**Hand-over note: steering drive wheel for heavy automated guided vehicles**

I visited a builder of heavy AGVs. They want a bought-in steering drive wheel: one wheel that carries, drives, brakes and steers, delivered wired and ready to bolt under their frame. Other vehicle builders ask for the same. Expect 300 a year. It is a middle-priced product: cost counts, but a stopped vehicle costs them more.

**Work**
- 2,000 kg on the wheel.
- Pull 2,000 N continuously and 4,000 N when starting; at least 55 m/min.
- Steer on the spot, fully loaded, on dry concrete: at least 100° each way, at 45°/s or faster.
- Steering angle known at switch-on; no overrunning the end of travel.
- With power off, hold 3,000 N. The vehicle falls under ISO 3691-4.
- 15,000 driving hours at full load before any bearing change.

**Vehicle side**
- 48 V battery, with 3,750 W of motor power for both motions together. The servo drives and a 24 V supply are in the vehicle.
- Flat steel deck, 24 M12 screws from above on a 358 mm circle, round a 300 mm opening. Only cables and their plugs may rise through the opening; their first clamp is 700 mm up.

**Room**
- Mounting face at most 450 mm above the floor.
- Everything that swings stays within 450 mm of the steering axis.
- 20 mm floor clearance beside the tread.
- 170 kg at most, for their lifting table.

**Surroundings**
- Indoors, 5 to 40 °C, dusty, two shifts. No oil on the floor.

**Our means**
We have the usual machine-builder's shop: sheet metal, welding, turning, milling, grinding and gear cutting. Outside we can call on foundries, forges, die casters, moulders of rubber and plastics, sintering, extrusion, heat treatment, coating and the normal catalogue suppliers.

# The design

**What the wheel has to do**

- Driving: 2,000 N × 0.135 m = 270 N m at a 270 mm wheel. At 55 m/min it turns at 65 rpm.
- Steering at standstill: the tread scrubs across its width. With friction of 0.7 and a mean lever of a quarter of 176 mm, 0.7 × 19,620 × 0.044 = 604 N m.
- Bumps: I double the wheel load.

**1. Lay the traction motor on the wheel's axis**

A 130 mm servo with brake and encoder is 257 mm long from its flange's face. Standing on a bevel gear at axle height (135 mm), its top would be at 392 mm or more, through the plate and level with the steering bearing. The opening above is reserved for cables. Lying on the axis, its tail reaches 389 mm from the steering axis, inside the 450 mm allowed.

**2. Put two planetary stages inside the hub**

The 3 kW servo gives 9.5 N m at 3,000 rpm. One stage with a 12-tooth sun in an 84-tooth ring gives 8:1, or 76 N m, far short of 270. A second stage with a 21-tooth sun gives 5:1, so 40:1 in all.

- Torque: 9.5 × 40 × 0.93 = 353 N m, and 707 at twice the motor torque.
- Speed: 75 rpm, or 64 m/min.

Both stages share one broached ring of module 1.25. The second stage is 40 mm wide against 20 for the first. At the peak each of its meshes carries 3.6 kN, so 3,600 / (40 × 1.25 × 0.33) = 218 MPa at the tooth root; 20 mm would double that. The first carrier has no bearing and floats between its planets, which evens out their loads.

**3. Build the wheel outward from the ring gear**

The ring gear's housing is also the fixed axle. From the teeth outward come a 130 mm journal, bearings of 180 mm outside, a 240 mm hub and 15 mm of polyurethane: 270 mm. Torque leaves through the output carrier and the hub cover.

**4. Hold the wheel on both sides**

A one-sided fork would make wheel changes easy. But 19.62 kN × 118 mm = 2,315 N m would bend its 210 × 20 mm cheek with 165 MPa at rest and 331 on a bump, against a yield of 345 at this thickness, which leaves nothing for cornering. So a stub on the hub cover runs in a second cheek.

Two 61926 bearings keep the hub in line with the ring gear, and a 6212 carries the stub. Three bearings on one line can fight each other. The far bearing's cap therefore has 0.4 mm of play in its cheek and is tightened last, with the wheel hanging free. Even so, I estimate 14 kN on the nearer hub bearing, where two supports alone would give 12. Its life is (65 / 14)³ = 100 million turns, or 22,000 hours at 75 rpm. Only the grip of six M8 screws holds the cap against 11 kN, or 22 on a bump. I still have to work that grip out, and dowel the cap after alignment if it falls short.

**5. Weld the fork from plate**

A cast fork would need a large pattern and core. Five flat S355 pieces, laser-cut and welded, with dowels to place the cheeks, suit 300 a year. Two webs box the 20 mm cheeks; the front one cuts their free length above the axle from 188 to 125 mm. Welding moves the bores, so both cheeks are bored and faced afterwards. The top plate is 15 mm thick; each further 5 mm would add about 6 kg.

**6. Let the steering motor ride with the fork**

A motor fixed to the vehicle would need a machined seat in the customer's deck. Instead the toothed outer ring of a bought slewing bearing bolts to the deck, and a pinion on the fork walks round it. The plate's ear reaches 340 mm from the axis, less than the traction motor does, so it costs no room.

- An 80:1 gearbox and 88 / 20 teeth give 352:1. The 750 W servo then delivers 2.39 × 352 × 0.9 = 757 N m at 51°/s. A 40:1 gearbox would give only 379.
- The pinion presses its shaft with 4.1 kN, and 8.1 at the peak; the gearbox allows 9, which its supplier must confirm for a load 37 mm from the shaft's collar.
- The pinion slides on over a key. A press fit would drive its fitting force through the gearbox's bearings.

**7. Know the angle, and end the travel twice**

An absolute encoder reads the fixed ring through its own acetal gear, so play in the steering gearbox doesn't reach it. Two inductive switches see a steel cam at 120°. At 126° the same cam meets a stop block.

**8. Keep the leads from twisting on the fork**

A slip ring for 72 A buys endless rotation that nobody asked for. All seven leads turn with the fork. They are gripped on the rear web, pass over a sheet guard that stays 5 mm off the tread, and end in sockets inside the slewing bearing's bore. A clip on the motor cheek holds both traction leads away from the tread. Only the vehicle's cables twist: 120° over 700 mm is 171° a metre, and more where the plugs take part of that length.

**9. Keep the oil in and the wheel serviceable**

The hub holds about 0.5 l. Lip seals close it at the hub and the input, and O-rings at the cover and the motor adapter. Two taper plugs in the cover are reached through the far cheek, for draining and for level. Two M6 threads draw the motor adapter out. The tread is bonded to the hub, so a worn wheel means exchanging the hub, with motor, adapter and bearing cap off first. How long the vehicle then stands is still to be timed.

**Making**

- Plate, cheeks, webs: laser-cut, edges broken, welded, stress-relieved, machined, painted.
- Hub: sand-cast ductile iron. From solid bar, 57 kg would be turned down to about 24.
- Tread: polyurethane moulded on the primed hub.
- Suns and planets: 16MnCr5, hobbed, case-hardened, ground.
- Ring gear housing, carriers, coupling, pinion: 42CrMo4. Planet pins: 100Cr6, hardened and ground.
- Cover and bearing cap: turned C45. Motor adapter: turned 6061 aluminium.
- Cam, stop, carrier plates, bridge: laser-cut, edges broken.
- Bought: servos, gearbox, encoder, slewing bearing, rolling bearings, seals, switches, sockets.

**Assembly**

1. Finish the fork; fit grommet and cable guard.
2. Build both planetary stages; screw the output stage to the hub cover.
3. Press bearings and seal into the hub, pass the housing in, and fit its circlip.
4. Add the output stage with its cover, the first stage and the far bearing.
5. Bring the wheel into the fork from below. Push in the adapter with coupling and first sun, and screw the housing to the cheek.
6. Slide the cap over the far bearing and tighten it.
7. Fit the motor. With the brake released, turn each clamp screw to the hole in the housing flange, tighten it, then plug the hole.
8. Fit stop block, steering drive, pinion, encoder and switches.
9. Screw the cam under the slewing bearing, lower the bearing into mesh and bolt it down.
10. Fit leads, connector bridge, entry frame and clip; fill with oil.

**Check against the brief**

| Target | Verdict |
|---|---|
| 2,000 kg | to be proved by a load test |
| Pull 2,000 / 4,000 N | met on ratings: 2,618 / 5,236 |
| 55 m/min | met: 64 |
| Steering on the spot | 757 N m against 604; floor friction to be tested |
| 100° each way, 45°/s | met: 120°, 51°/s |
| Angle at switch-on, safe end of travel | met: absolute encoder, switches, stop; the blow on the stop at full speed to be tested |
| Hold 3,000 N | met on ratings: 16 N m × 40 / 0.135 = 4,741 |
| 48 V, 3,750 W | met: 3,000 + 750 |
| Deck screws, opening | met; sockets end 5 mm under the mounting face |
| Height 450 mm | met: 405 |
| Swing 450 mm | met: 389 |
| Floor clearance 20 mm | met: 27, at the housing flange |
| 170 kg | estimated at 135, and nearer 150 piece by piece; to be weighed |
| 15,000 hours | wheel bearings 22,000 by calculation, without cornering loads; these must be added, as 15,000 hours allow 16 kN against the 14; the other bearings to be calculated and tested |
| No oil on the floor, dust, 5 to 40 °C | to be tested |
| ISO 3691-4 | the spring brake holds without power; to be proved in the vehicle |
| Middle price | not costed; bought parts and shop hours to be added up |

Trade-offs I accept:

- The first carrier has only 0.05 mm of end room on its sun, so some sets need fitting by hand.
- The input seal's lip runs hot, hence FKM.

The twist of the vehicle's cables stays open. They work close to their limit of 180° a metre, and reach it if the fork runs on to the stop at 126°, even with all 700 mm free. 120° needs 667 mm beyond the plugs. Either the buyer, whom I have yet to ask, raises the first clamp, or switches and stop must move in towards the required 100°.

I don't accept square edges on the laser-cut plates, because they can cut a fitter's hands. Each plate's free outline is broken by at least 0.5 mm on both faces, and so is the rear web's window. The cheeks are bevelled by 2.5 mm inside and 1.5 outside before welding: facing takes off 2 and 1 mm, and would mill a plain 0.5 mm break away. Of the outlines, only the edges that lie in the welds stay square. Most holes still have square rims in the model, among them the top plate's 130 mm cable hole and 90 mm gearbox hole. Those within reach must be broken too before I release the design.

design.py (build123d, millimetres) builds the pieces and their assembly, and ends with product, the parts list, where each made piece names the folder of its shop programs. Its other words: bodies: what moves as one, the first standing still; joins: how the copies of a body hold; joints: a tree, each at 0 in the pose drawn; couples: gears, screws, belts and cables; cables: drawn only; order: each copy with the way it comes from, and how far; show: about six seconds of the product at work; stands: false if it is held, hung or bolted down; mounted: what a wall, door or bench holds; planet: wheels on a carrier; part_of: the larger machine; in_place: wound, tied or threaded where it sits; carries: the load of its use; yearly: how many are made in a year; spec: the ratings, loads, sizes and flows of such a product; drives: what moves each axis; tools: tool points with their payload; unit: two parts of one bought reducer or screw; tolerances: datums, sizes and fits that matter, by piece. Part 1 of 3:

FILE: design.py
"""Heavy horizontal AGV steering drive wheel: 2 t, planetary reducer in the hub."""
from collections import namedtuple
from math import acos, atan, cos, degrees, pi, radians, sin, sqrt, tan

from build123d import *


# ---------------------------------------------------------------- main sizes
# x runs along the wheel's axis with the motor at -x; z is the steering axis.
mount_z = 405
wheel_d, wheel_w = 270, 176
axle_z = wheel_d / 2
steer_range = 120  # each way
rated_load_kg = 2000

# ---------------------------------------------------------------- gears
Gear = namedtuple("Gear", "module teeth shift backlash")
pressure_angle = 20
slew_gear = Gear(4.5, 88, 0, 0.15)
pinion_gear = Gear(4.5, 20, 0, 0.2)
feedback_gear = Gear(4.5, 18, 0, 0.1)
# Hub reducer, 8 x 5 = 40 to 1; both stages run in one ring, which is given by the gear that would fill it
ring_gear = Gear(1.25, 84, -0.3, -0.06)
sun1_gear, planet1_gear = Gear(1.25, 12, 0.3, 0.06), Gear(1.25, 36, -0.3, 0.06)
sun2_gear, planet2_gear = Gear(1.25, 21, 0.19, 0.06), Gear(1.25, 31, 0, 0.06)
spline_gear = sun2_gear._replace(backlash=-0.04)
ratio1 = 1 + ring_gear.teeth / sun1_gear.teeth
ratio2 = 1 + ring_gear.teeth / sun2_gear.teeth


def gear_d(gear, modules=0):
    """The diameter so many modules outside the datum line: 1 is the tip, -1.25 the root."""
    return gear.module * (gear.teeth + 2 * (gear.shift + modules))


def centres(a, b):
    return a.module * (a.teeth + b.teeth) / 2


def polar(radius, angle):
    return radius * cos(radians(angle)), radius * sin(radians(angle))


def circle_of(pcd, count, start=0):
    return [polar(pcd / 2, start + 360 * k / count) for k in range(count)]


# ---------------------------------------------------------------- fasteners
pitch_of = {4: 0.7, 5: 0.8, 6: 1, 8: 1.25, 10: 1.5, 12: 1.75}
clearance_of = {4: 4.5, 5: 5.5, 6: 6.6, 8: 9, 10: 11, 12: 13.5}
tap_drill_of = {4: 3.3, 5: 4.2, 6: 5, 8: 6.8, 10: 8.5, 12: 10.2}
head_of = {4: 7, 5: 8.5, 6: 10, 8: 13, 10: 16, 12: 18}
key_of = {4: 3, 5: 4, 6: 5, 8: 6, 10: 8, 12: 10}
head_sink = 0.1
countersink_of = {d: 2.24 * d + 2 * head_sink for d in (6, 8, 10, 12)}  # for ISO 10642 heads
drill_beyond = 3  # pitches that a blind hole is drilled past its thread
spring_washer_t = 2
lead_in, edge_break, corner_r = 1, 0.5, 0.8

# ---------------------------------------------------------------- slewing ring (bought)
slew_tip_d, slew_shoulder_d, slew_shoulder_h, slew_face = 403.5, 378, 10, 42
slew_tooth_turn = 0.7  # first tooth, clockwise from +x
slew_outer_h = 54
slew_outer_z = mount_z - slew_outer_h
track_d, track_z, track_gap, ball_d, ball_count = 308.5, mount_z - 34, 2, 20, 40
slew_bore, slew_inner_h = 234, 55
# The vehicle's deck is open 300 over the ring's bore: plugs, grease nipples and ring screws are reached through it.
vehicle_pcd, vehicle_bolts = 358, 24  # M12, tapped through
vehicle_holes = circle_of(vehicle_pcd, vehicle_bolts, 180 / vehicle_bolts)
ring_pcd, ring_places, ring_head_depth = 259, 28, 12.5  # M12; the filler plug takes the first place
ring_holes = circle_of(ring_pcd, ring_places)[1:]
filler_d, filler_pin_d = 21, 6
nipple_angles = [360 * (k + 0.5) / ring_places for k in (6, 20)]

# ---------------------------------------------------------------- plate and fork
plate_d, plate_t, plate_top, plate_chamfer = 440, 15, mount_z - 67, 0.8
plate_z = plate_top - plate_t
ear_w, ear_reach, ear_corner_r = 300, 305, 3
seat_d, seat_depth, register_play = 312, 2, 0.15  # for the slewing ring's inner ring
slew_inner_z = plate_top - seat_depth
cable_hole_d = 130
clamp_holes = circle_of(180, 4, 45)  # hold the plate for machining, and drain the ring's bore
fork_gap, cheek_t, cheek_r, cheek_drop = 216, 20, 105, 80  # the round end is cut flat so far under the axle
cheek_in, cheek_out = fork_gap / 2, fork_gap / 2 + cheek_t
cheek_h = plate_z - axle_z
web_h, web_t = 63, 20
rear_web_h = 72
web_z, rear_web_z = plate_z - web_h / 2, plate_z - rear_web_h / 2
# Both faces of each cheek are cut on the welded fork, square to the bores
inner_facing_d, inner_facing, outer_facing, facing_room, facing_corner_r = 218, 2, 1, 2, 10
cheek_seat = cheek_out - outer_facing
runout_d, runout_depth = 14, 10  # in cheeks and webs, for the tap and the tips of the ring's screws
dowel_d, dowel_l, dowel_depth, dowel_y = 10, 24, 13, 92
dowel_holes = [(side * (cheek_in + cheek_t / 2), end * dowel_y) for side in (-1, 1) for end in (-1, 1)]
row_offset, row_pitch = 77, 35  # rows of four M8 above the motor and on each side of it
row_holes = [point for along in (k * row_pitch for k in (-1.5, -0.5, 0.5, 1.5))
             for point in ((-row_offset, along), (along, -row_offset), (along, row_offset))]
window_w, window_h, window_r = 112, 48, 10  # in the rear web; the largest socket passes it on its lead

# ---------------------------------------------------------------- traction servo (bought)
# Standard 130 flange: pilot 110, four holes on 145, shaft 22 x 57 with a 6 x 6 key.
motor_size, motor_pilot_d, motor_pilot_h, motor_pcd = 130, 110, 5, 145
motor_shaft_d, motor_shaft_l, key_w, key_depth, keyway_to = 22, 57, 6, 3.5, 13.8
motor_holes = circle_of(motor_pcd, 4, 45)
motor_corner_d, motor_flange_t, motor_body_l, motor_shield_t = 166, 12, 186, 10
motor_land, motor_notch = 42, 49  # half width of a side; where the corner's notch turns diagonal
fin_gap, fin_depth = 2.6, 3.5
side_grooves = [9.5 + 5.6 * k for k in range(6)]
top_grooves = [29 + 4.6 * k for k in range(3)]
cap_d, cap_l, cap_crown, box_w, box_top = 82, 43, 6, 46, 68
cap_screw_pcd, cap_foot_w, cap_foot_t, cap_blend = 102, 84, 4, 4
tie_screws = [(way * 34, side * 56) for way in (-1, 1) for side in (-1, 1)]
gland_back, side_gland_z = 19, 55  # from the rear shield; above the axis
shield_z = -(motor_flange_t + motor_body_l)
cap_z = shield_z - motor_shield_t
stator_d, stator_bore, stator_l, stator_z, winding_l = 116, 68, 90, -135, 14
brake_d, brake_l, brake_z = 104, 40, -193
front_bearing, rear_bearing = (30, 62, 16), (25, 52, 15)  # 6206 and 6205
front_bearing_z, rear_bearing_z = -20, cap_z

# ---------------------------------------------------------------- hub reducer
flange_d, flange_t, flange_x = 216, 18, -cheek_in - inner_facing
housing_l, land_d, land_l = 173, 140, 20
# At 2 t and full speed the nearer 61926 bears 14 kN and lasts 22,000 hours; the far 6212 bears 11 kN and lasts 30,000.
hub_bearing = (130, 180, 24)  # 61926
bearing_a_x, bearing_b_x = flange_x + flange_t + land_l, 28
hub_clip_x = bearing_b_x + hub_bearing[2]
journal_d = hub_bearing[0] - 0.02  # g6: the inner rings stand still under the load, and slide on
hub_clip_d, hub_clip_t, clip_play = 126, 4, 0.15  # DIN 471, 130 x 4
housing_pilot_d, housing_pilot_l, housing_bore = 124, 22, 114
cheek_bore = housing_pilot_d + 0.04
input_turn = 103  # the input stands so that a clamp screw faces the key hole in the flange
clamp_x, clamp_offset, plug_depth = -100, 17, 13

stage1_x, stage1_face, stage2_x, stage2_face = -24, 20, 32, 40
orbit1 = centres(sun1_gear, planet1_gear)
orbit2 = 32.73  # the shifted teeth work at 21.1 degrees on the sun and 18 in the ring
planet_angles, post_angles = (0, 120, 240), (60, 180, 300)
thrust_washer, end_float = (16.1, 29, 1), 0.4  # AS 1629
needle_cage = (16, 22, 20)  # K 16 x 22 x 20
window1 = stage1_face + 2 * thrust_washer[2] + end_float
window2 = stage2_face + 2 * thrust_washer[2] + end_float
floor_t, carrier_plate_t = 14, 8
carrier1_d, carrier2_d = 99, 100
pocket1_w, pocket2_w, sun1_room_d, sun2_room_d = 50, 47, 50, 40
post1_r, post2_r, post_thread_depth = 41, 39, 14
drive_holes = [polar(40, angle) for angle in post_angles]  # M10, hub cover to output carrier
plate1_bore, plate2_bore = 24, 34
carrier1_x, carrier2_x = stage1_x - window1 / 2, stage2_x - window2 / 2
pin_end_d, pin_mouth_d, pin_fillet, pin_press, pin_slip = 12, 13.4, 0.5, 0.03, 0.03
pin_short_end, pin1_long_end, pin2_long_end, pin_play = 7.5, 13, 22, 0.1
spline_d, spline_bore, spline_play = 27, 25, 0.05  # the second sun's teeth, cut down, are its spline
button_d, button_t, button_stem_d, button_stem_l, button_gap = 12, 1.5, 6, 6, 0.6
retainer_d, button_press = 28, 0.03
sun1_face = stage1_face + 2
sun2_x = stage1_x + sun1_face / 2 + button_gap + button_t
sun2_l = carrier2_x + window2 - button_gap - button_t - sun2_x
spline_l = carrier1_x + window1 + floor_t - sun2_x
retainer_recess_d, retainer_recess_z = retainer_d + 1, sun2_x - carrier1_x + 0.05

adapter_t, adapter_l, adapter_play = 5, 83, 0.06
motor_x = -cheek_seat - adapter_t
adapter_spigot_l, adapter_room_d, adapter_lip_d, adapter_window_d = 43, 96, 58, 16
puller_holes, puller_depth = circle_of(82, 2), 12  # M6 in the adapter's floor, to draw it out
input_seal, input_seal_z = (45, 62, 7), 50
input_bearing, input_bearing_z = (40, 68, 15), 60  # 6008
bore_clip_d, bore_clip_t = 71, 2.5  # DIN 472, 68 x 2.5
shaft_clip_d, shaft_clip_t = 37.5, 1.75  # DIN 471, 40 x 1.75
oring_cord, oring_groove_w, oring_groove_depth, adapter_oring_z = 3, 4, 2.3, 52
collar_d, collar_l, neck_d, neck_l, slit_w, clamp_seat, clamp_head_d = 54, 18, 32, 8, 2, 7, 11
coupling_x, coupling_l = clamp_x - collar_l / 2, 57
coupling_seat_z = motor_x + input_bearing_z - coupling_x
sun1_seat_d, sun1_shank_l, sun1_press, sun1_collar_d, sun1_collar_t, sun1_neck_d = 16, 21, 0.035, 20, 1.5, 12.4
sun1_x = coupling_x + coupling_l - sun1_shank_l
sun1_l = stage1_x + sun1_face / 2 - sun1_x
motor_key_l, motor_key_z = 28, 40
keyway_relief_d, keyway_relief_w = 28.4, 4
keyway_l = coupling_l - sun1_shank_l - keyway_relief_w

# ---------------------------------------------------------------- wheel
hub_d, tread_edge_r = 240, 2
hub_seal, hub_bore, hub_mouth_d = (140, 190, 15), 170, 185
cover_d, cover_t, cover_sink, cover_pcd, cover_screws, cover_thread_depth = 218, 12, 16, 202, 12, 15
cover_holes = circle_of(cover_pcd, cover_screws)
cover_x = hub_clip_x + 2
cover_spigot_l = wheel_w / 2 - cover_sink - cover_x
cover_back = cover_spigot_l + cover_t
cover_seat_z, cover_recess, cover_play = carrier2_x + window2 + floor_t - cover_x, 2, 0.08
cover_oring_z, cover_pin_depth, cover_head_d, cover_head_depth = 9, 10, 18, 11.5
bonded_seal = (10.7, 16, 1.5)  # under the heads of the carrier's screws
oil_pcd, plug_d, plug_pitch, plug_l = 158, 10, 1, 8  # DIN 906, at the bottom of the oil's room
oil_holes = circle_of(oil_pcd, 2, 90)
# Through far cheek and bearing cap: a plug is turned to the lowest hole to drain, and to the other to fill to its level
oil_access_d, oil_access_holes = 18, [polar(82, angle) for angle in (0, 75)]
far_bearing, stub_shoulder_d, stub_shoulder_l = (60, 110, 22), 70, 2  # 6212
far_bearing_x = cover_x + cover_back + stub_shoulder_l
cap_flange_d, cap_flange_t, cap_pcd, cap_room_d, cap_float, cap_play = 160, 10, 142, 101, 1, 0.4
cap_holes = circle_of(cap_pcd, 6, 30)
cap_nose_l = cheek_seat - far_bearing_x

# ---------------------------------------------------------------- steering drive
pinion_angle, feedback_angle = 90, 60
pinion_at = polar(centres(slew_gear, pinion_gear), pinion_angle)
feedback_at = polar(centres(slew_gear, feedback_gear), feedback_angle)
# Size 100 gearbox on taper roller bearings: flange 105 square, pilot 90, four holes on 120, shaft 32 with a 10 x 8 key.
# The teeth press with 4.1 kN, 8.1 at the peak: 47 and 94 MPa of bending in the shaft, 90 and 180 on the key.
gearbox_ratio, gearbox_d, gearbox_l, gearbox_adapter_l, gearbox_adapter_w = 80, 100, 105, 35, 86
gearbox_flange_w, gearbox_flange_t, gearbox_pilot_d, gearbox_pilot_h, gearbox_collar_d, gearbox_collar_h = 105, 10, 90, 12, 45, 14
gearbox_shaft_d, gearbox_shaft_l, gearbox_keyway_to = 32, 55, 19.3
gearbox_key_w, gearbox_key_h, gearbox_key_l, gearbox_key_depth = 10, 8, 50, 5
gearbox_holes = circle_of(120, 4, 45)
# Standard 80 flange: pilot 70, four holes on 90, shaft 19.
servo_size, servo_l, servo_flange_t, servo_pilot_d, servo_shaft_d, servo_shaft_l = 80, 120, 8, 70, 19, 35
servo_holes = circle_of(90, 4, 45)
servo_rotor_d, servo_rotor_l, servo_rotor_z, servo_tail_z = 42, 60, -80, -94
servo_z = plate_z - gearbox_l - gearbox_adapter_l
servo_key_to = servo_shaft_d / 2 - key_depth + key_w
servo_lead_z = (-75, -105)  # power, encoder
pinion_z = plate_z + gearbox_collar_h
pinion_hub_d, pinion_hub_l, pinion_face = 55, 18, 38
# The pinion slides on with anti-fretting paste, which spares the gearbox's bearings; the key drives it, and the end screw clamps it on the shaft's collar.
pinion_bore, pinion_bore_band = gearbox_shaft_d + 0.04, (-0.015, 0.01)  # F7, on the k6 shaft
end_washer_d, end_washer_t = 44, 8
# Encoder with a 58 clamp flange: pilot 36, three M4 on 48, shaft 10 with a flat.
encoder_d, encoder_l, encoder_pilot_d, encoder_pilot_h, encoder_shaft_d, encoder_shaft_l, encoder_flat = 58, 50, 36, 10, 10, 30, 4
encoder_holes = circle_of(48, 3)
feedback_z, feedback_hub_d, feedback_hub_l, feedback_face, feedback_screw_z = plate_top - 2, 32, 21, 12, 10
# The cam is screwed under the toothed ring, into two of its mounting holes
# The switches see it at the end of the range; the stop block on the plate meets it a little later. Off the cam, each switch has 12 mm free.
cam_r, cam_w, cam_t, cam_half, overrun, stop_t = vehicle_pcd / 2, 30, 10, 16, 6, 10
stop_half = 180 - steer_range - overrun - cam_half
cam_hole_angles = [360 * k / vehicle_bolts for k in (-0.5, 0.5)]
stop_hole_angles = (-30, -10, 10, 30)
switch_at = [polar(cam_r, 90 + side * (180 - steer_range - cam_half)) for side in (-1, 1)]
switch_d, switch_pitch, switch_l, switch_gap = 12, 1, 45, 2
switch_top = slew_outer_z - cam_t - switch_gap

# ---------------------------------------------------------------- connectors and cable way
bridge_t, bridge_d, bridge_leg_w, bridge_span, standoff_l, standoff_stud_l = 3, 136, 66, 172, 45, 8
bridge_z = plate_top + standoff_l
bridge_holes = [(side * 78, end * 25) for side in (-1, 1) for end in (-1, 1)]
Socket = namedtuple("Socket", "thread_d length nut_flats pins nose_d nose_l", defaults=(0, 0))
# The steering socket's nose is the M23 x 1 for the plug's ring; it passes the bridge and the M25 lock nut.
traction_socket, steering_socket, signal_socket = Socket(40, 33, 46, 6), Socket(25, 25, 30, 4, 23, 8), Socket(16, 21, 19, 5)
socket_play, socket_flat, socket_thread_l, socket_nut_t = 0.4, 1.2, 17, 5
socket_holes = circle_of(96, 6)
signal_holes = socket_holes[2:] + socket_holes[:1]
# Each lead: its diameter, its place across the entry frame, its socket and that socket's place in the bridge.
Lead = namedtuple("Lead", "d x socket hole")
traction_lead, steering_lead = Lead(14, 0, traction_socket, (0, 0)), Lead(8, 17, steering_socket, socket_holes[1])
traction_encoder_lead, steering_encoder_lead = Lead(6, -32, signal_socket, socket_holes[4]), Lead(6, -17, signal_socket, socket_holes[2])
angle_lead = Lead(6, 32, signal_socket, socket_holes[5])
switch_leads = [Lead(4, 45, signal_socket, socket_holes[0]), Lead(4, -45, signal_socket, socket_holes[3])]
leads = [traction_lead, traction_encoder_lead, steering_lead, steering_encoder_lead, angle_lead, *switch_leads]
# A rubber-lined P-clip on the motor cheek, behind the motor, keeps both traction leads off the tread
lead_clip_hole, lead_clip_thread_depth, lead_clip_slant = (-10, -95), 12, 25
lead_clip_w, lead_clip_wall, lead_clip_foot_t, lead_clip_reach = 12, 2, 1, 21
lead_clip_h, lead_clip_pitch = lead_clip_wall + traction_lead.d / 2, (traction_lead.d + traction_encoder_lead.d) / 2
# Split entry frame of size 24: four M5 on 130 x 32.
frame_w, frame_h, frame_t, web_thread_depth = 147, 58, 17, 10
frame_holes = [(side * 65, end * 16) for side in (-1, 1) for end in (-1, 1)]
guard_w, guard_t, guard_gap, guard_slope, guard_bend_r, guard_tab, guard_reach = 160, 2, 6, 30, 2, 12, 165
guard_z = plate_z - rear_web_h - guard_t
guard_rise = wheel_d + guard_gap - guard_z
guard_holes = [(side * 70, 0) for side in (-1, 1)]

ON_FACE = (Align.CENTER, Align.CENTER, Align.MIN)
UNDER_FACE = (Align.CENTER, Align.CENTER, Align.MAX)
KEYWAY = (Align.MIN, Align.CENTER, Align.MIN)


# ================================================================ sketches and features that pieces share
def chamfered(corners):
    """A closed run of corners (diameter, z) or (diameter, z, chamfer), as points (radius, z)."""
    points = []
    for k, (d, z, *size) in enumerate(corners):
        here = Vector(d / 2, z)
        beside = [Vector(corner[0] / 2, corner[1]) for corner in (corners[k - 1], corners[(k + 1) % len(corners)])]
        points += [here + (other - here).normalized() * size[0] for other in beside] if size else [here]
    return [(point.X, point.Y) for point in points]


def half_section(outside, inside=None):
    """The sketch of a turned piece, from its outside and its bore, both with z rising."""
    inside = inside or [(0, outside[0][1]), (0, outside[-1][1])]
    with BuildSketch(Plane.XZ) as section:
        Polygon(*chamfered(outside + inside[::-1]), align=None)
    return section.sketch


def band(bore, outside, z, width):
    """The section of a plain ring or a groove."""
    return half_section([(outside, z), (outside, z + width)], [(bore, z), (bore, z + width)])


def flank(gear, root_d, tip_d, steps=5):
    """One involute flank from root to tip: radius, and angle from the tooth's middle."""
    base_r = gear.module * gear.teeth / 2 * cos(radians(pressure_angle))
    thickness = gear.module * (pi / 2 + 2 * gear.shift * tan(radians(pressure_angle))) - gear.backlash
    at_base = thickness / (gear.module * gear.teeth) + tan(radians(pressure_angle)) - radians(pressure_angle)
    first, last = (tan(acos(min(1, 2 * base_r / d))) for d in (root_d, tip_d))
    rolls = [first + (last - first) * k / steps for k in range(steps + 1)]
    involute = [(base_r * sqrt(1 + roll ** 2), degrees(at_base - roll + atan(roll))) for roll in rolls]
    return [(root_d / 2, involute[0][1])] + involute if root_d < 2 * base_r else involute


def round_the_gear(gear, side, turn):
    """The face between a flank and its mirror image, once for each tooth."""
    with BuildSketch() as one:
        with BuildLine():
            for way in (-1, 1):
                points = [polar(r, way * angle) for r, angle in side]
                if side[0][1] == side[1][1]:  # radial under the base circle
                    Line(points.pop(0), points[0])
                Spline(points)
            for r, angle in (side[0], side[-1]):
                ThreePointArc([polar(r, way * angle) for way in (-1, 0, 1)])
        make_face()
    return Sketch([place * one.face() for place in PolarLocations(0, gear.teeth, turn).local_locations])


def gear_teeth(gear, tip_d, turn=0):
    """What is cut from a bore to give it inner teeth."""
    return round_the_gear(gear, flank(gear, gear_d(gear, -1.1), tip_d), turn)


def tooth_gaps(gear, turn=0):
    """What the hob takes from a blank; a tooth stays at the angle `turn`."""
    half_step = 180 / gear.teeth
    side = flank(gear, gear_d(gear, -1.25), gear_d(gear, 1.1))
    return round_the_gear(gear, [(r, half_step - angle) for r, angle in side], turn + half_step)


def milled_gap(gear):
    """Half of a gap about +x: its flank from the root outward, and the middle and radius of its full round root."""
    root_r = gear_d(gear, -1.25) / 2
    side = [(r, 180 / gear.teeth - angle) for r, angle in flank(gear, 2 * root_r, gear_d(gear, 1.1), 4)]
    half = radians(side[0][1])
    middle = root_r / (1 - sin(half))
    return [polar(middle * cos(half), side[0][1])] + [polar(*point) for point in side[1:]], middle, middle * sin(half)


def milled_gaps(gear):
    """The shop has no hob of the slewing ring's module, so an end mill cuts these gaps; their roots are round"""
    points, middle, root_round = milled_gap(gear)
    with BuildSketch() as one:
        with BuildLine():
            for way in (-1, 1):
                side = [(x, way * y) for x, y in points]
                Line(side[:2])
                Spline(side[1:])
            ThreePointArc(points[0], (middle - root_round, 0), (points[0][0], -points[0][1]))
            Polyline(points[-1], (points[-1][0] + gear.module, 0), (points[-1][0], -points[-1][1]))
        make_face()
    return Sketch([place * one.face() for place in PolarLocations(0, gear.teeth, 180 / gear.teeth).local_locations])


def tapped(size, depth):
    """A blind thread at the current locations, with its deeper core hole."""
    Cylinder(size / 2, depth, align=UNDER_FACE, mode=Mode.SUBTRACT)
    Cylinder(tap_drill_of[size] / 2, depth + drill_beyond * pitch_of[size], align=UNDER_FACE, mode=Mode.SUBTRACT)


def break_edges(plate, size=edge_break, axis=Axis.Z):
    """Chamfers the outline of a plate on both of the faces that lie across the axis."""
    for end in (0, -1):
        chamfer(plate.faces().sort_by(axis)[end].outer_wire().edges(), size)


def hexagon(across_flats):
    with BuildSketch() as outline:
        RegularPolygon(across_flats / 2, 6, major_radius=False)
    return outline.sketch


def underside(z=0):
    """Looks down from the height z; x and y of points on it are turned over about x."""
    return Plane((0, 0, z), x_dir=(1, 0, 0), z_dir=(0, 0, -1))


# ================================================================ plate and fork: one weldment
def plate_outline():
    with BuildSketch() as outline:
        Circle(plate_d / 2)
        with Locations((0, ear_reach / 2)):
            RectangleRounded(ear_w, ear_reach, ear_corner_r)
    return outline.sketch


stop_holes = [polar(cam_r, 90 + angle) for angle in stop_hole_angles]


def make_top_plate():
    with BuildPart() as plate:
        extrude(plate_outline(), plate_t)
        break_edges(plate, plate_chamfer)
        revolve(band(slew_bore - register_play, seat_d, plate_t - seat_depth, seat_depth), Axis.Z, mode=Mode.SUBTRACT)
        with Locations((0, 0, plate_t)):
            Hole(cable_hole_d / 2)
            with Locations(ring_holes + switch_at):
                Hole(12 / 2)
            with Locations(dowel_holes):
                Hole(dowel_d / 2)
            with Locations(clamp_holes):
                Hole(clearance_of[10] / 2)
            with Locations(stop_holes):
                Hole(8 / 2)
            with Locations(bridge_holes):
                Hole(5 / 2)
            with Locations(pinion_at):
                Hole(gearbox_pilot_d / 2)
                with Locations(gearbox_holes):
                    Hole(8 / 2)
            with Locations(feedback_at):
                Hole(encoder_pilot_d / 2)
                with Locations(encoder_holes):
                    Hole(clearance_of[4] / 2)
    return plate.part


def cheek_outline():
    """About the wheel's axis, with x pointing down."""
    with BuildSketch() as outline:
        Circle(cheek_r)
        Rectangle(cheek_h, 2 * cheek_r, align=(Align.MAX, Align.CENTER))
        split(bisect_by=Plane.YZ.offset(cheek_drop), keep=Keep.BOTTOM)
    return outline.sketch


def far_cheek_outline():
    """With the notch and the hole for the oil plugs' key."""
    with BuildSketch() as outline:
        add(cheek_outline())
        with Locations(oil_access_holes):
            Circle(oil_access_d / 2, mode=Mode.SUBTRACT)
    return outline.sketch


def cheek_runouts(side):
    """The places on a cheek's top edge that lie under a screw of the ring; side is -1 for the motor's."""
    return [Plane((-cheek_h, y, side * x - cheek_in), z_dir=(-1, 0, 0)) for x, y in ring_holes
            if cheek_in - 12 / 2 < side * x < cheek_out + 12 / 2 and abs(y) < cheek_r]


def web_runouts(height):
    """The same on a web's top edge."""
    return [Plane((x, height / 2, y - cheek_r + web_t), z_dir=(0, 1, 0)) for x, y in ring_holes
            if cheek_r - web_t - 12 / 2 < y < cheek_r + 12 / 2]


cheek_dowels = [Plane((-cheek_h, end * dowel_y, cheek_t / 2), z_dir=(-1, 0, 0)) for end in (-1, 1)]
motor_facing_w, cap_facing_d = motor_size + facing_room, cap_flange_d + facing_room


def make_cheek(side, outline, facing, clear_holes, tapped_holes, clip_holes=()):
    """z = 0 is its inner face. All edges but the welded top ones are bevelled so deep that facing leaves them broken;
    the inner bevel also takes the webs' butt seams."""
    with BuildPart() as cheek:
        extrude(outline, cheek_t, dir=(0, 0, 1))
        for end, depth in ((0, inner_facing), (-1, outer_facing)):
            chamfer(cheek.faces().sort_by(Axis.Z)[end].edges().sort_by(Axis.X)[1:], depth + edge_break)
        Cylinder(inner_facing_d / 2, inner_facing, align=ON_FACE, mode=Mode.SUBTRACT)
        extrude(Plane.XY.offset(cheek_t) * facing, -outer_facing, mode=Mode.SUBTRACT)
        with Locations((0, 0, cheek_t - outer_facing)):
            CounterSinkHole(cheek_bore / 2, cheek_bore / 2 + lead_in, counter_sink_angle=90)
            with Locations(tapped_holes):
                Hole(8 / 2)
        for hole in clear_holes:
            with Locations(hole):
                Hole(clearance_of[8] / 2)
        for hole in clip_holes:
            with Locations((*hole, cheek_t)):
                tapped(5, lead_clip_thread_depth)
        with Locations(cheek_dowels):
            Hole((dowel_d - 0.02) / 2, dowel_depth)
        with Locations(cheek_runouts(side)):
            Hole(runout_d / 2, runout_depth)
    return cheek.part


def make_motor_cheek():
    with BuildSketch() as facing:
        RectangleRounded(motor_facing_w, motor_facing_w, facing_corner_r)
    return make_cheek(-1, cheek_outline(), facing.sketch, row_holes, motor_holes, [lead_clip_hole])


def make_far_cheek():
    with BuildSketch() as facing:
        Circle(cap_facing_d / 2)
    return make_cheek(1, far_cheek_outline(), facing.sketch, [], cap_holes)


def make_front_web():
    with BuildPart() as web:
        Box(fork_gap, web_h, web_t, align=ON_FACE)
        chamfer(web.edges().filter_by(Axis.X).group_by(Axis.Y)[0], edge_break)  # the others are welded
        with Locations(web_runouts(web_h)):
            Hole(runout_d / 2, runout_depth)
    return web.part


def rear_web_outline():
    with BuildSketch() as outline:
        Rectangle(fork_gap, rear_web_h)
        RectangleRounded(window_w, window_h, window_r, mode=Mode.SUBTRACT)
    return outline.sketch


guard_threads = [Plane((x, -rear_web_h / 2, web_t / 2), z_dir=(0, -1, 0)) for x, _ in guard_holes]


def make_rear_web():
    with BuildPart() as web:
        extrude(rear_web_outline(), web_t, dir=(0, 0, 1))
        chamfer(web.edges().filter_by(Axis.X).group_by(Axis.Y)[0], edge_break)
        for end in (0, -1):
            chamfer(web.faces().sort_by(Axis.Z)[end].inner_wires()[0].edges(), edge_break)
        with Locations([(*hole, web_t) for hole in frame_holes] + guard_threads):
            tapped(5, web_thread_depth)
        with Locations(web_runouts(rear_web_h)):
            Hole(runout_d / 2, runout_depth)
    return web.part


guard_run = guard_rise / tan(radians(guard_slope))


def make_cable_guard():
    """Lies between the leads and the tread; its origin is under the rear web, between its screws."""
    lower = [(web_t / 2, 0), (-guard_tab, 0), (-guard_tab - guard_run, guard_rise), (-guard_reach, guard_rise)]
    shifts = [guard_t * tan(radians(guard_slope / 2)) * bent for bent in (0, 1, 1, 0)]
    upper = [(y + shift, z + guard_t) for (y, z), shift in zip(lower, shifts)]
    with BuildPart() as guard:
        with BuildSketch(Plane.YZ) as section:
            Polygon(*upper, *lower[::-1], align=None)
            for corners, radius in (((upper[1], lower[2]), guard_bend_r), ((lower[1], upper[2]), guard_bend_r + guard_t),
                                    ((upper[0], lower[0], upper[-1], lower[-1]), corner_r)):
                fillet([section.vertices().sort_by_distance(corner)[0] for corner in corners], radius)
        extrude(amount=guard_w / 2, both=True)
        break_edges(guard, axis=Axis.X)
        with Locations(guard_holes):
            Hole(clearance_of[5] / 2)
    return guard.part


# ================================================================ hub reducer
teeth_from, teeth_to = stage1_x - stage1_face / 2 - 1 - flange_x, stage2_x + stage2_face / 2 + 1 - flange_x
ring_bore, ring_root_d = gear_d(ring_gear, -0.8), gear_d(ring_gear, 1.25)
ring_turn = 180 / ring_gear.teeth
hub_clip_z = hub_clip_x - flange_x
housing_outside = [(flange_d, 0, edge_break), (flange_d, flange_t, edge_break), (land_d, flange_t),
                   (land_d, flange_t + land_l, lead_in), (journal_d, flange_t + land_l), (journal_d, housing_l, lead_in)]
housing_inside = [(housing_pilot_d, 0, lead_in), (housing_pilot_d, housing_pilot_l), (housing_bore, housing_pilot_l, 1.5),
                  (housing_bore, teeth_from), (ring_bore, teeth_from), (ring_bore, teeth_to), (housing_bore, teeth_to),
                  (housing_bore, housing_l, lead_in)]
# The key hole lies in line with a clamp screw of the coupling, and is plugged.
key_hole = Rot(0, 0, input_turn) * Plane((sqrt(flange_d ** 2 / 4 - clamp_offset ** 2), -clamp_offset, clamp_x - flange_x), z_dir=(1, 0, 0)).location
key_hole_depth = 53


def make_ring_gear_housing():
    with BuildPart() as housing:
        revolve(half_section(housing_outside, housing_inside), Axis.Z)
        revolve(band(hub_clip_d, land_d, hub_clip_z, hub_clip_t + clip_play), Axis.Z, mode=Mode.SUBTRACT)
        spaces = gear_teeth(ring_gear, ring_root_d, ring_turn)
        extrude(Plane.XY.offset(teeth_from) * spaces, teeth_to - teeth_from, dir=(0, 0, 1), mode=Mode.SUBTRACT)
        with Locations((0, 0, flange_t)):
            with Locations(row_holes):
                Hole(8 / 2, flange_t)
        with Locations(key_hole):
            Hole(plug_d / 2, plug_depth)
            Hole((plug_d - plug_pitch) / 2, key_hole_depth)
    return housing.part


adapter_spigot_d, adapter_nose_d = housing_pilot_d - adapter_play, housing_bore - 0.1
adapter_groove_d = housing_bore - 2 * oring_groove_depth
bore_clip_z = input_bearing_z + input_bearing[2]
adapter_outside = [(motor_corner_d, 0), (motor_corner_d, adapter_t), (adapter_spigot_d, adapter_t),
                   (adapter_spigot_d, adapter_spigot_l, lead_in), (adapter_nose_d, adapter_spigot_l), (adapter_nose_d, adapter_l, lead_in)]
adapter_inside = [(motor_pilot_d, 0, edge_break), (motor_pilot_d, motor_pilot_h + 1), (adapter_room_d, motor_pilot_h + 1, edge_break),
                  (adapter_room_d, input_seal_z), (input_seal[1], input_seal_z, edge_break), (input_seal[1], input_seal_z + input_seal[2]),
                  (adapter_lip_d, input_seal_z + input_seal[2]), (adapter_lip_d, input_bearing_z),
                  (input_bearing[1] + 0.02, input_bearing_z), (input_bearing[1] + 0.02, adapter_l, lead_in)]
adapter_window_angle = 85
adapter_window = Plane((*polar(adapter_spigot_d / 2, adapter_window_angle), clamp_x - motor_x), z_dir=(*polar(1, adapter_window_angle), 0))
puller_places = [Plane((*hole, input_seal_z), z_dir=(0, 0, -1)) for hole in puller_holes]


def make_motor_adapter():
    """Centres cheek, housing and motor on each other, and carries the input bearing."""
    with BuildPart() as adapter:
        revolve(half_section(adapter_outside, adapter_inside), Axis.Z)
        revolve(band(adapter_groove_d, housing_pilot_d, adapter_oring_z, oring_groove_w), Axis.Z, mode=Mode.SUBTRACT)
        revolve(band(adapter_lip_d, bore_clip_d, bore_clip_z, bore_clip_t + clip_play), Axis.Z, mode=Mode.SUBTRACT)
        Box(motor_size, motor_size, adapter_l, align=ON_FACE, mode=Mode.INTERSECT)
        with Locations((0, 0, adapter_t)):
            with Locations(motor_holes):
                Hole(clearance_of[8] / 2, adapter_t)
        with Locations(adapter_window):
            Hole(adapter_window_d / 2, 20)
        with Locations(puller_places):
            tapped(6, puller_depth)
    return adapter.part


shaft_clip_z = coupling_seat_z + input_bearing[2]
# The first sun's press fit swells this seat by 0.01, so it is ground on an arbor that is as tight: k5 in use, and the C3 bearing keeps its play.
coupling_journal_d = input_bearing[0] + 0.01
coupling_outside = [(collar_d, 0, edge_break), (collar_d, collar_l), (neck_d, collar_l), (neck_d, collar_l + neck_l),
                    (input_seal[0], collar_l + neck_l), (input_seal[0], coupling_seat_z, lead_in),
                    (coupling_journal_d, coupling_seat_z), (coupling_journal_d, coupling_l, lead_in)]
coupling_inside = [(motor_shaft_d, 0, lead_in), (motor_shaft_d, coupling_l - sun1_shank_l), (sun1_seat_d, coupling_l - sun1_shank_l),
                   (sun1_seat_d, coupling_l, edge_break)]
clamp_seats = [Plane((side * clamp_seat, -side * clamp_offset, collar_l / 2), z_dir=(side, 0, 0)) for side in (1, -1)]
slit_l = collar_l + neck_l - 1


def make_input_coupling():
    """Slit clamp on the motor's keyed shaft. The keyway ends in a relief, so that the first sun's press fit shuts the bore against oil."""
    with BuildPart() as coupling:
        revolve(half_section(coupling_outside, coupling_inside), Axis.Z)
        revolve(band(shaft_clip_d, collar_d, shaft_clip_z, shaft_clip_t + clip_play), Axis.Z, mode=Mode.SUBTRACT)
        revolve(band(0, keyway_relief_d, keyway_l, keyway_relief_w), Axis.Z, mode=Mode.SUBTRACT)
        Box(keyway_to, key_w, keyway_l, align=KEYWAY, mode=Mode.SUBTRACT)
        Box(slit_w, collar_d + 2, slit_l, align=ON_FACE, mode=Mode.SUBTRACT)
        with Locations(clamp_seats):
            Cylinder(clamp_head_d / 2, collar_d / 2, align=ON_FACE, mode=Mode.SUBTRACT)
            Cylinder(clearance_of[6] / 2, clamp_seat, align=UNDER_FACE, mode=Mode.SUBTRACT)
            Cylinder(6 / 2, collar_d, align=UNDER_FACE, mode=Mode.SUBTRACT)
    return coupling.part


sun1_shank_d = sun1_seat_d + sun1_press  # r6, in an H6 bore
sun1_teeth_z = sun1_l - sun1_face
sun1_outside = [(sun1_shank_d, 0, lead_in), (sun1_shank_d, sun1_shank_l), (sun1_collar_d, sun1_shank_l),
                (sun1_collar_d, sun1_shank_l + sun1_collar_t), (sun1_neck_d, sun1_shank_l + sun1_collar_t), (sun1_neck_d, sun1_teeth_z),
                (gear_d(sun1_gear, 1), sun1_teeth_z), (gear_d(sun1_gear, 1), sun1_l, edge_break)]


def key_seat(shaft_d, depth, z):
    """The floor of a key seat on the +x side of a shaft."""
    return Plane((shaft_d / 2 - depth, 0, z), x_dir=(0, 0, 1), z_dir=(1, 0, 0))


motor_key_seat = key_seat(motor_shaft_d, key_depth, motor_key_z)


def make_first_sun():
    """Its press fit carries the drive and the brake, and shuts the coupling's bore."""
    with BuildPart() as sun:
        revolve(half_section(sun1_outside), Axis.Z)
        extrude(Plane.XY.offset(sun1_teeth_z) * tooth_gaps(sun1_gear), sun1_face, dir=(0, 0, 1), mode=Mode.SUBTRACT)
    return sun.part


sun2_outside = [(spline_d - spline_play, 0, edge_break), (spline_d - spline_play, spline_l),
                (gear_d(sun2_gear, 1), spline_l), (gear_d(sun2_gear, 1), sun2_l, edge_break)]
button_hole_depth = button_stem_l + 2


def make_second_sun():
    with BuildPart() as sun:
        revolve(half_section(sun2_outside), Axis.Z)
        extrude(tooth_gaps(sun2_gear), sun2_l, dir=(0, 0, 1), mode=Mode.SUBTRACT)
        with Locations(underside(), Plane.XY.offset(sun2_l)):
            Hole(button_stem_d / 2, button_hole_depth)
    return sun.part


def button_outside(head_d):
    stem_d = button_stem_d + button_press
    return [(stem_d, -button_stem_l, edge_break), (stem_d, 0), (head_d, 0), (head_d, button_t, 0.3)]


def make_thrust_button():
    """In the far end of the second sun; it runs against the output carrier's floor."""
    with BuildPart() as button:
        revolve(half_section(button_outside(button_d)), Axis.Z)
    return button.part


def make_retaining_button():
    """In the near end of the second sun; it keeps the first carrier on the spline, and runs against the first sun."""
    with BuildPart() as button:
        revolve(half_section(button_outside(retainer_d)), Axis.Z)
    return button.part


def planet_section(gear, face):
    return [[(d, 0, edge_break), (d, face, edge_break)] for d in (gear_d(gear, 1), needle_cage[1])]


def make_planet(gear, face):
    with BuildPart() as planet:
        revolve(half_section(*planet_section(gear, face)), Axis.Z)
        extrude(tooth_gaps(gear), face, dir=(0, 0, 1), mode=Mode.SUBTRACT)
    return planet.part


def make_first_planet():
    return make_planet(planet1_gear, stage1_face)


def make_second_planet():
    return make_planet(planet2_gear, stage2_face)


def pin_outside(window, long_end):
    """z = 0 is the carrier plate's inner face; the long end is pressed into the carrier's floor."""
    return [(pin_end_d, -pin_short_end, edge_break), (pin_end_d, pin_play), (needle_cage[0], pin_play, edge_break),
            (needle_cage[0], window), (pin_end_d, window), (pin_end_d, window + long_end, edge_break)]


def make_planet_pin(window, long_end):
    with BuildPart() as pin:
        revolve(half_section(pin_outside(window, long_end)), Axis.Z)
        corners = pin.edges().filter_by(GeomType.CIRCLE).filter_by_position(Axis.Z, -1, window + 1).group_by(SortBy.RADIUS)[0]
        fillet(corners, pin_fillet)
    return pin.part


def make_first_pin():
    return make_planet_pin(window1, pin1_long_end)


def make_second_pin():
    """Its long end stands out of the carrier and drives the hub cover."""
    return make_planet_pin(window2, pin2_long_end)


carrier1_outside = [(carrier1_d, 0, edge_break), (carrier1_d, window1 + floor_t, edge_break)]
pilot2_d = carrier2_d - cover_play
carrier2_outside = [(carrier2_d - 1, 0, edge_break), (carrier2_d - 1, window2), (pilot2_d, window2), (pilot2_d, window2 + floor_t, edge_break)]


def planet_pockets(orbit, width, sun_room_d):
    """Three pockets that open outward, and the sun's room; three posts stay between them."""
    with BuildSketch() as pockets:
        Circle(sun_room_d / 2)
        with PolarLocations(orbit + width / 2, len(planet_angles)):
            SlotCenterToCenter(width, width)
    return pockets.sketch


def pin_holes(orbit, z, d, depth):
    """Three reamed holes that rise from the height z, each with a lead-in."""
    with Locations([(*polar(orbit, angle), z) for angle in planet_angles]):
        Cylinder(d / 2, depth, align=ON_FACE, mode=Mode.SUBTRACT)
        Cone(pin_mouth_d / 2, pin_mouth_d / 2 - 1, 1, align=ON_FACE, mode=Mode.SUBTRACT)


def make_first_carrier():
    with BuildPart() as carrier:
        revolve(half_section(carrier1_outside), Axis.Z)
        extrude(planet_pockets(orbit1, pocket1_w, sun1_room_d), window1, mode=Mode.SUBTRACT)
        extrude(gear_teeth(spline_gear, spline_d), window1 + floor_t, dir=(0, 0, 1), mode=Mode.SUBTRACT)
        with Locations(underside()):
            CounterBoreHole(spline_bore / 2, retainer_recess_d / 2, retainer_recess_z)
            with Locations([polar(post1_r, angle) for angle in post_angles]):
                tapped(6, post_thread_depth)
        pin_holes(orbit1, window1, pin_end_d - pin_press, floor_t)
    return carrier.part


carrier_thread_depth = 21.5


def make_output_carrier():
    with BuildPart() as carrier:
        revolve(half_section(carrier2_outside), Axis.Z)
        extrude(planet_pockets(orbit2, pocket2_w, sun2_room_d), window2, mode=Mode.SUBTRACT)
        with Locations(underside()):
            with Locations([polar(post2_r, angle) for angle in post_angles]):
                tapped(8, post_thread_depth)
        pin_holes(orbit2, window2, pin_end_d - pin_press, floor_t)
        with Locations([(*hole, window2 + floor_t) for hole in drive_holes]):
            tapped(10, carrier_thread_depth)
    return carrier.part


def make_carrier_plate(d, bore, orbit, post_r, screw):
    """z = 0 lies on the posts."""
    with BuildPart() as plate:
        Cylinder(d / 2, carrier_plate_t, align=ON_FACE)
        break_edges(plate)
        with Locations((0, 0, carrier_plate_t)):
            Hole(bore / 2)
            with Locations([polar(post_r, angle) for angle in post_angles]):
                CounterSinkHole(clearance_of[screw] / 2, countersink_of[screw] / 2, counter_sink_angle=90)
        pin_holes(orbit, 0, pin_end_d + pin_slip, carrier_plate_t)
    return plate.part


def make_first_carrier_plate():
    return make_carrier_plate(carrier1_d, plate1_bore, orbit1, post1_r, 6)


def make_output_carrier_plate():
    return make_carrier_plate(carrier2_d, plate2_bore, orbit2, post2_r, 8)


# ================================================================ wheel
hub_seat_d = hub_bearing[1] - 0.05  # N7: the outer rings turn under the load
shoulder_a_z, shoulder_b_z, hub_mouth_z = (wheel_w / 2 + x for x in (bearing_a_x + hub_bearing[2], bearing_b_x, hub_clip_x + lead_in))
hub_outside = [(hub_d, 0), (hub_d, wheel_w)]
hub_inside = [(hub_seal[1], 0, lead_in), (hub_seal[1], hub_seal[2]), (hub_seat_d, hub_seal[2], lead_in), (hub_seat_d, shoulder_a_z),
              (hub_bore, shoulder_a_z), (hub_bore, shoulder_b_z), (hub_seat_d, shoulder_b_z), (hub_seat_d, hub_mouth_z, lead_in),
              (hub_mouth_d, hub_mouth_z), (hub_mouth_d, wheel_w - cover_sink, 1.5), (cover_d + 2, wheel_w - cover_sink),
              (cover_d + 2, wheel_w, lead_in)]


def make_hub():
    """Each bearing is pressed in from its own end, against a shoulder."""
    with BuildPart() as hub:
        revolve(half_section(hub_outside, hub_inside), Axis.Z)
        with Locations((0, 0, wheel_w - cover_sink)):
            with Locations(cover_holes):
                tapped(8, cover_thread_depth)
    return hub.part


def make_tread():
    with BuildPart() as tread:
        revolve(band(hub_d, wheel_d, 0, wheel_w), Axis.Z)
        fillet(tread.edges().filter_by(GeomType.CIRCLE).group_by(SortBy.RADIUS)[-1], tread_edge_r)
    return tread.part


cover_spigot_d, stub_d = hub_mouth_d - cover_play, far_bearing[0] + 0.02  # k6
cover_groove_d = hub_mouth_d - 2 * oring_groove_depth
cover_l = cover_back + stub_shoulder_l + far_bearing[2]
cover_outside = [(cover_spigot_d, 0, lead_in), (cover_spigot_d, cover_spigot_l), (cover_d, cover_spigot_l, edge_break),
                 (cover_d, cover_back, lead_in), (stub_shoulder_d, cover_back), (stub_shoulder_d, cover_back + stub_shoulder_l),
                 (stub_d, cover_back + stub_shoulder_l), (stub_d, cover_l, lead_in)]
cover_inside = [(hub_bore, 0, edge_break), (hub_bore, cover_seat_z - cover_recess), (carrier2_d, cover_seat_z - cover_recess, edge_break),
                (carrier2_d, cover_seat_z), (0, cover_seat_z), (0, cover_l)]


def make_hub_cover():
    """Takes the torque from the output carrier to the hub; its stub runs in the far cheek."""
    with BuildPart() as cover:
        revolve(half_section(cover_outside, cover_inside), Axis.Z)
        revolve(band(cover_groove_d, cover_d, cover_oring_z, oring_groove_w), Axis.Z, mode=Mode.SUBTRACT)
        with Locations((0, 0, cover_back)):
            with Locations(cover_holes):
                Hole(clearance_of[8] / 2, cover_t)
            with Locations(drive_holes):
                CounterBoreHole(clearance_of[10] / 2, cover_head_d / 2, cover_head_depth)
            with Locations(oil_holes):
                Hole(plug_d / 2)
        pin_holes(orbit2, cover_seat_z, pin_end_d + pin_slip, cover_pin_depth)
    return cover.part


cap_nose_d, cap_seat_l = cheek_bore - cap_play, far_bearing[2] + cap_float
cap_outside = [(cap_nose_d, 0, lead_in), (cap_nose_d, cap_nose_l), (cap_flange_d, cap_nose_l, edge_break),
               (cap_flange_d, cap_nose_l + cap_flange_t, lead_in)]
cap_inside = [(far_bearing[1] + 0.02, 0, lead_in), (far_bearing[1] + 0.02, cap_seat_l), (cap_room_d, cap_seat_l), (cap_room_d, cap_nose_l),
              (0, cap_nose_l), (0, cap_nose_l + cap_flange_t)]


def make_bearing_cap():
    """The far bearing floats along it, and centres it: the cap has play in the cheek, and its screws are tightened last."""
    with BuildPart() as cap:
        revolve(half_section(cap_outside, cap_inside), Axis.Z)
        with Locations((0, 0, cap_nose_l + cap_flange_t)):
            with Locations(cap_holes):
                Hole(clearance_of[8] / 2, cap_flange_t)
            with Locations(oil_access_holes):
                Hole(oil_access_d / 2, cap_flange_t)
    return cap.part


# ================================================================ steering
pinion_l = pinion_hub_l + pinion_face
pinion_outside = [(pinion_hub_d, 0, edge_break), (pinion_hub_d, pinion_hub_l), (gear_d(pinion_gear, 1), pinion_hub_l, lead_in),
                  (gear_d(pinion_gear, 1), pinion_l, lead_in)]
pinion_inside = [(pinion_bore, 0, lead_in), (pinion_bore, pinion_l, edge_break)]


def make_steering_pinion():
    with BuildPart() as pinion:
        revolve(half_section(pinion_outside, pinion_inside), Axis.Z)
        extrude(milled_gaps(pinion_gear), pinion_l, dir=(0, 0, 1), mode=Mode.SUBTRACT)
        Box(gearbox_keyway_to, gearbox_key_w, pinion_l, align=KEYWAY, mode=Mode.SUBTRACT)
    return pinion.part


def make_end_washer():
    with BuildPart() as washer:
        Cylinder(end_washer_d / 2, end_washer_t, align=ON_FACE)
        break_edges(washer)
        with Locations((0, 0, end_washer_t)):
            CounterSinkHole(clearance_of[10] / 2, countersink_of[10] / 2, counter_sink_angle=90)
    return washer.part


feedback_l = feedback_hub_l + feedback_face
feedback_outside = [(feedback_hub_d, 0, edge_break), (feedback_hub_d, feedback_hub_l), (gear_d(feedback_gear, 1), feedback_hub_l, edge_break),
                    (gear_d(feedback_gear, 1), feedback_l, edge_break)]
feedback_inside = [(encoder_shaft_d, 0, edge_break), (encoder_shaft_d, feedback_l)]
feedback_screw_hole = Plane((0, feedback_hub_d / 2, feedback_screw_z), z_dir=(0, 1, 0))


def make_feedback_gear():
    with BuildPart() as gear:
        revolve(half_section(feedback_outside, feedback_inside), Axis.Z)
        extrude(milled_gaps(feedback_gear), feedback_l, dir=(0, 0, 1), mode=Mode.SUBTRACT)
        with Locations(feedback_screw_hole):
            Hole(5 / 2, feedback_hub_d / 2)
    return gear.part

def arc_outline(half_angle):
    """A length of the cam's track, about +x."""
    with BuildSketch() as outline:
        with BuildLine():
            outer = CenterArc((0, 0), cam_r + cam_w / 2, -half_angle, 2 * half_angle)
            inner = CenterArc((0, 0), cam_r - cam_w / 2, -half_angle, 2 * half_angle)
            Line(outer @ 0, inner @ 0)
            Line(outer @ 1, inner @ 1)
        make_face()
    return outline.sketch


def make_arc_block(half_angle, thickness, hole_angles, screw):
    with BuildPart() as block:
        extrude(arc_outline(half_angle), thickness, dir=(0, 0, 1))
        fillet(block.edges().filter_by(Axis.Z), corner_r)
        break_edges(block)
        with Locations([(*polar(cam_r, angle), thickness) for angle in hole_angles]):
            CounterSinkHole(clearance_of[screw] / 2, countersink_of[screw] / 2, counter_sink_angle=90)
    return block.part


def make_limit_cam():
    return make_arc_block(cam_half, cam_t, cam_hole_angles, 12)


def make_stop_block():
    return make_arc_block(stop_half, stop_t, stop_hole_angles, 8)


def flatted_round(size, play=0):
    """The section of a socket's thread; its flat keeps it from turning in the bridge, and lies outside the nose."""
    flat = max(size.thread_d / 2 - socket_flat, size.nose_d / 2)
    with BuildSketch() as outline:
        Circle((size.thread_d + play) / 2)
        split(bisect_by=Plane.YZ.offset(flat + play / 2), keep=Keep.BOTTOM)
    return outline.sketch


def bridge_outline():
    holes = [Pos(*lead.hole) * flatted_round(lead.socket, socket_play) for lead in leads]
    with BuildSketch() as outline:
        Circle(bridge_d / 2)
        RectangleRounded(bridge_span, bridge_leg_w, 8)
        fillet(outline.vertices().filter_by(lambda v: abs(v.Y) > 1 and Vector(v).length < bridge_d / 2 + 1), 10)
        add(holes, mode=Mode.SUBTRACT)
    return outline.sketch


def make_connector_bridge():
    """Stands on the top plate in the slewing ring's bore, and turns with the fork."""
    with BuildPart() as bridge:
        extrude(bridge_outline(), bridge_t, dir=(0, 0, 1))
        break_edges(bridge)
        with Locations((0, 0, bridge_t)):
            with Locations(bridge_holes):
                Hole(clearance_of[5] / 2)
    return bridge.part


# ================================================================ bought: slewing ring
slew_outer_bore, slew_inner_d = track_d + track_gap, track_d - track_gap
raceway_r = ball_d / 2 + 0.03
slew_seal_h, slew_seal_root, slew_seal_lip = 3, 3, 7
upper_seal_z = slew_inner_z + slew_inner_h + 1
lower_seal_z = slew_outer_z - 1 - slew_seal_h


def make_slewing_outer_ring():
    teeth_top = slew_outer_h - slew_shoulder_h
    teeth_z = teeth_top - slew_face
    outside = [(slew_shoulder_d, 0, edge_break), (slew_shoulder_d, teeth_z), (slew_tip_d, teeth_z, edge_break), (slew_tip_d, teeth_top, edge_break),
               (slew_shoulder_d, teeth_top), (slew_shoulder_d, slew_outer_h, edge_break)]
    inside = [(slew_outer_bore, 0), (slew_outer_bore, slew_outer_h, edge_break)]
    with BuildPart() as ring:
        revolve(half_section(outside, inside), Axis.Z)
        revolve(band(track_d, slew_outer_bore + 2 * slew_seal_root, upper_seal_z - slew_outer_z, slew_seal_h), Axis.Z, mode=Mode.SUBTRACT)
        with Locations((0, 0, track_z - slew_outer_z)):
            Torus(track_d / 2, raceway_r, mode=Mode.SUBTRACT)
        with Locations((0, 0, slew_outer_h)):
            with Locations(vehicle_holes):
                Hole(12 / 2)
        extrude(tooth_gaps(slew_gear, -slew_tooth_turn), slew_outer_h, dir=(0, 0, 1), mode=Mode.SUBTRACT)
    return ring.part


def slewing_inner_blank():
    outside, inside = ([(d, 0, edge_break), (d, slew_inner_h, edge_break)] for d in (slew_inner_d, slew_bore))
    with BuildPart() as blank:
        revolve(half_section(outside, inside), Axis.Z)
        revolve(band(slew_inner_d - 2 * slew_seal_root, track_d, lower_seal_z - slew_inner_z, slew_seal_h), Axis.Z, mode=Mode.SUBTRACT)
        with Locations((0, 0, track_z - slew_inner_z)):
            Torus(track_d / 2, raceway_r, mode=Mode.SUBTRACT)
        with Locations((ring_pcd / 2, 0, slew_inner_h)):
            Hole(filler_pin_d / 2, 40)
    return blank.part


def in_ring_bore(angle):
    """On the inner ring's bore at the height of the balls, looking at the axis."""
    return Plane((*polar(slew_bore / 2, angle), track_z - slew_inner_z), x_dir=(0, 0, 1), z_dir=(*polar(-1, angle), 0))


def make_slewing_inner_ring():
    with BuildPart() as ring:
        add(slewing_inner_blank())
        with Locations((0, 0, slew_inner_h)):
            with Locations(ring_holes):
                CounterBoreHole(clearance_of[12] / 2, 10, ring_head_depth)
        with Locations(in_ring_bore(0)):
            Hole(filler_d / 2, 45)
        with Locations([in_ring_bore(angle) for angle in nipple_angles]):
            Hole(6 / 2, 7)
            Hole(3 / 2, 35)
    return ring.part


def make_filler_plug():
    with BuildPart() as plug:
        add(slewing_inner_blank())
        with Locations(in_ring_bore(0)):
            Cylinder(filler_d / 2, 90, mode=Mode.INTERSECT)
    return plug.part


def make_slewing_seal(root_d, way):
    """Sits in a groove of one ring; its lip reaches inward (-1) or outward (1) onto the other's face."""
    r, lip = root_d / 2, way * slew_seal_lip
    with BuildPart() as seal:
        with BuildSketch(Plane.XZ):
            Polygon((r - way * slew_seal_root, 0), (r + lip / 2, 0), (r + lip, -1.5), (r + lip + way, -0.8), (r + lip / 2, 1.5),
                    (r, 1.5), (r, slew_seal_h), (r - way * slew_seal_root, slew_seal_h), align=None)
        revolve(axis=Axis.Z)
    return seal.part


def make_ball():
    with BuildPart() as ball:
        Sphere(ball_d / 2)
    return ball.part


def make_ball_spacer():
    """Along y, cupped for the balls on each side."""
    step = 180 / ball_count
    with BuildPart() as spacer:
        Cylinder(0.42 * ball_d, 11, rotation=(90, 0, 0))
        with Locations([(polar(track_d / 2, angle)[0] - track_d / 2, polar(track_d / 2, angle)[1]) for angle in (-step, step)]):
            Sphere(raceway_r, mode=Mode.SUBTRACT)
    return spacer.part


def make_grease_nipple():
    """DIN 71412 C: angled, so that a grease gun comes straight down on it."""
    head = Plane((0, 0, 11), z_dir=(1, 0, 0))
    with BuildPart() as nipple:
        revolve(half_section([(6, -5.5), (6, 3.5)]), Axis.Z)
        with Locations((0, 0, 3.5)):
            Box(9, 9, 12, align=ON_FACE)
        revolve(head * half_section([(6, 4.5), (4.5, 6.5), (4.5, 9), (6.5, 10.5), (4, 14)]), Axis(head.origin, head.z_dir))
    return nipple.part


# ================================================================ bought: traction servo, origin on its flange's face
def motor_outline():
    half = motor_size / 2
    quarter = [(half, motor_land), (motor_notch, motor_land), (motor_land, motor_notch), (motor_land, half)]
    with BuildSketch() as outline:
        Polygon(*[Vector(point).rotate(Axis.Z, turn) for turn in (0, 90, 180, 270) for point in quarter], align=None)
        fillet(outline.vertices().filter_by(lambda v: max(abs(v.X), abs(v.Y)) > half - 1), 1.2)
    return outline.sketch


def make_motor_housing():
    with BuildPart() as housing:
        with BuildSketch(Plane.XY.offset(shield_z)):
            add(motor_outline())
            Circle(stator_d / 2, mode=Mode.SUBTRACT)
            with Locations([(way * at, side * motor_size / 2) for at in side_grooves for way in (-1, 1) for side in (-1, 1)]):
                SlotOverall(2 * fin_depth, fin_gap, rotation=90, mode=Mode.SUBTRACT)
            with Locations([(side * motor_size / 2, way * at) for at in top_grooves for way in (-1, 1) for side in (-1, 1)]):
                SlotOverall(2 * fin_depth, fin_gap, mode=Mode.SUBTRACT)
            with PolarLocations((motor_land + motor_notch) / sqrt(2), 4, 45):
                with Locations((0, -3), (0, 0), (0, 3)):
                    Circle(1, mode=Mode.SUBTRACT)
        extrude(amount=motor_body_l)
    return housing.part


def make_motor_flange():
    with BuildPart() as flange:
        with BuildSketch():
            Rectangle(motor_size, motor_size)
            Circle(motor_corner_d / 2, mode=Mode.INTERSECT)
        extrude(amount=-motor_flange_t)
        pilot_d = motor_pilot_d - 0.02
        revolve(half_section([(stator_d, front_bearing_z), (stator_d, 0), (pilot_d, 0), (pilot_d, motor_pilot_h, edge_break)]), Axis.Z)
        revolve(band(0, front_bearing[1], front_bearing_z, front_bearing[2]), Axis.Z, mode=Mode.SUBTRACT)
        Hole(front_bearing[0] / 2 + 0.5)
        revolve(band(0, 53, front_bearing_z, front_bearing[2] + 1), Axis.Z, mode=Mode.SUBTRACT)
        with Locations(motor_holes):
            Hole(clearance_of[8] / 2)
    return flange.part


def motor_screw_head():
    """Of the M5 socket screws that hold the motor together; it stands on z = 0."""
    with BuildPart() as head:
        revolve(half_section([(head_of[5], 0), (head_of[5], 5, edge_break)]), Axis.Z)
        extrude(Plane.XY.offset(5) * hexagon(key_of[5]), -3, mode=Mode.SUBTRACT)
    return head.part


def make_motor_shield():
    head = motor_screw_head()
    with BuildPart() as shield:
        extrude(Plane.XY.offset(cap_z) * motor_outline(), motor_shield_t, dir=(0, 0, 1))
        revolve(band(0, stator_d, shield_z, brake_z - shield_z), Axis.Z)
        revolve(band(0, rear_bearing[1], rear_bearing_z, rear_bearing[2]), Axis.Z, mode=Mode.SUBTRACT)
        with Locations(underside(cap_z + 1)):
            with Locations(tie_screws):
                add(head)
    return shield.part


gland_z = cap_z - gland_back
power_gland_seat = Plane((-box_top, 0, gland_z), x_dir=(0, 1, 0), z_dir=(-1, 0, 0))
signal_gland_seat = Plane((-side_gland_z, -box_w / 2, gland_z), x_dir=(1, 0, 0), z_dir=(0, -1, 0))
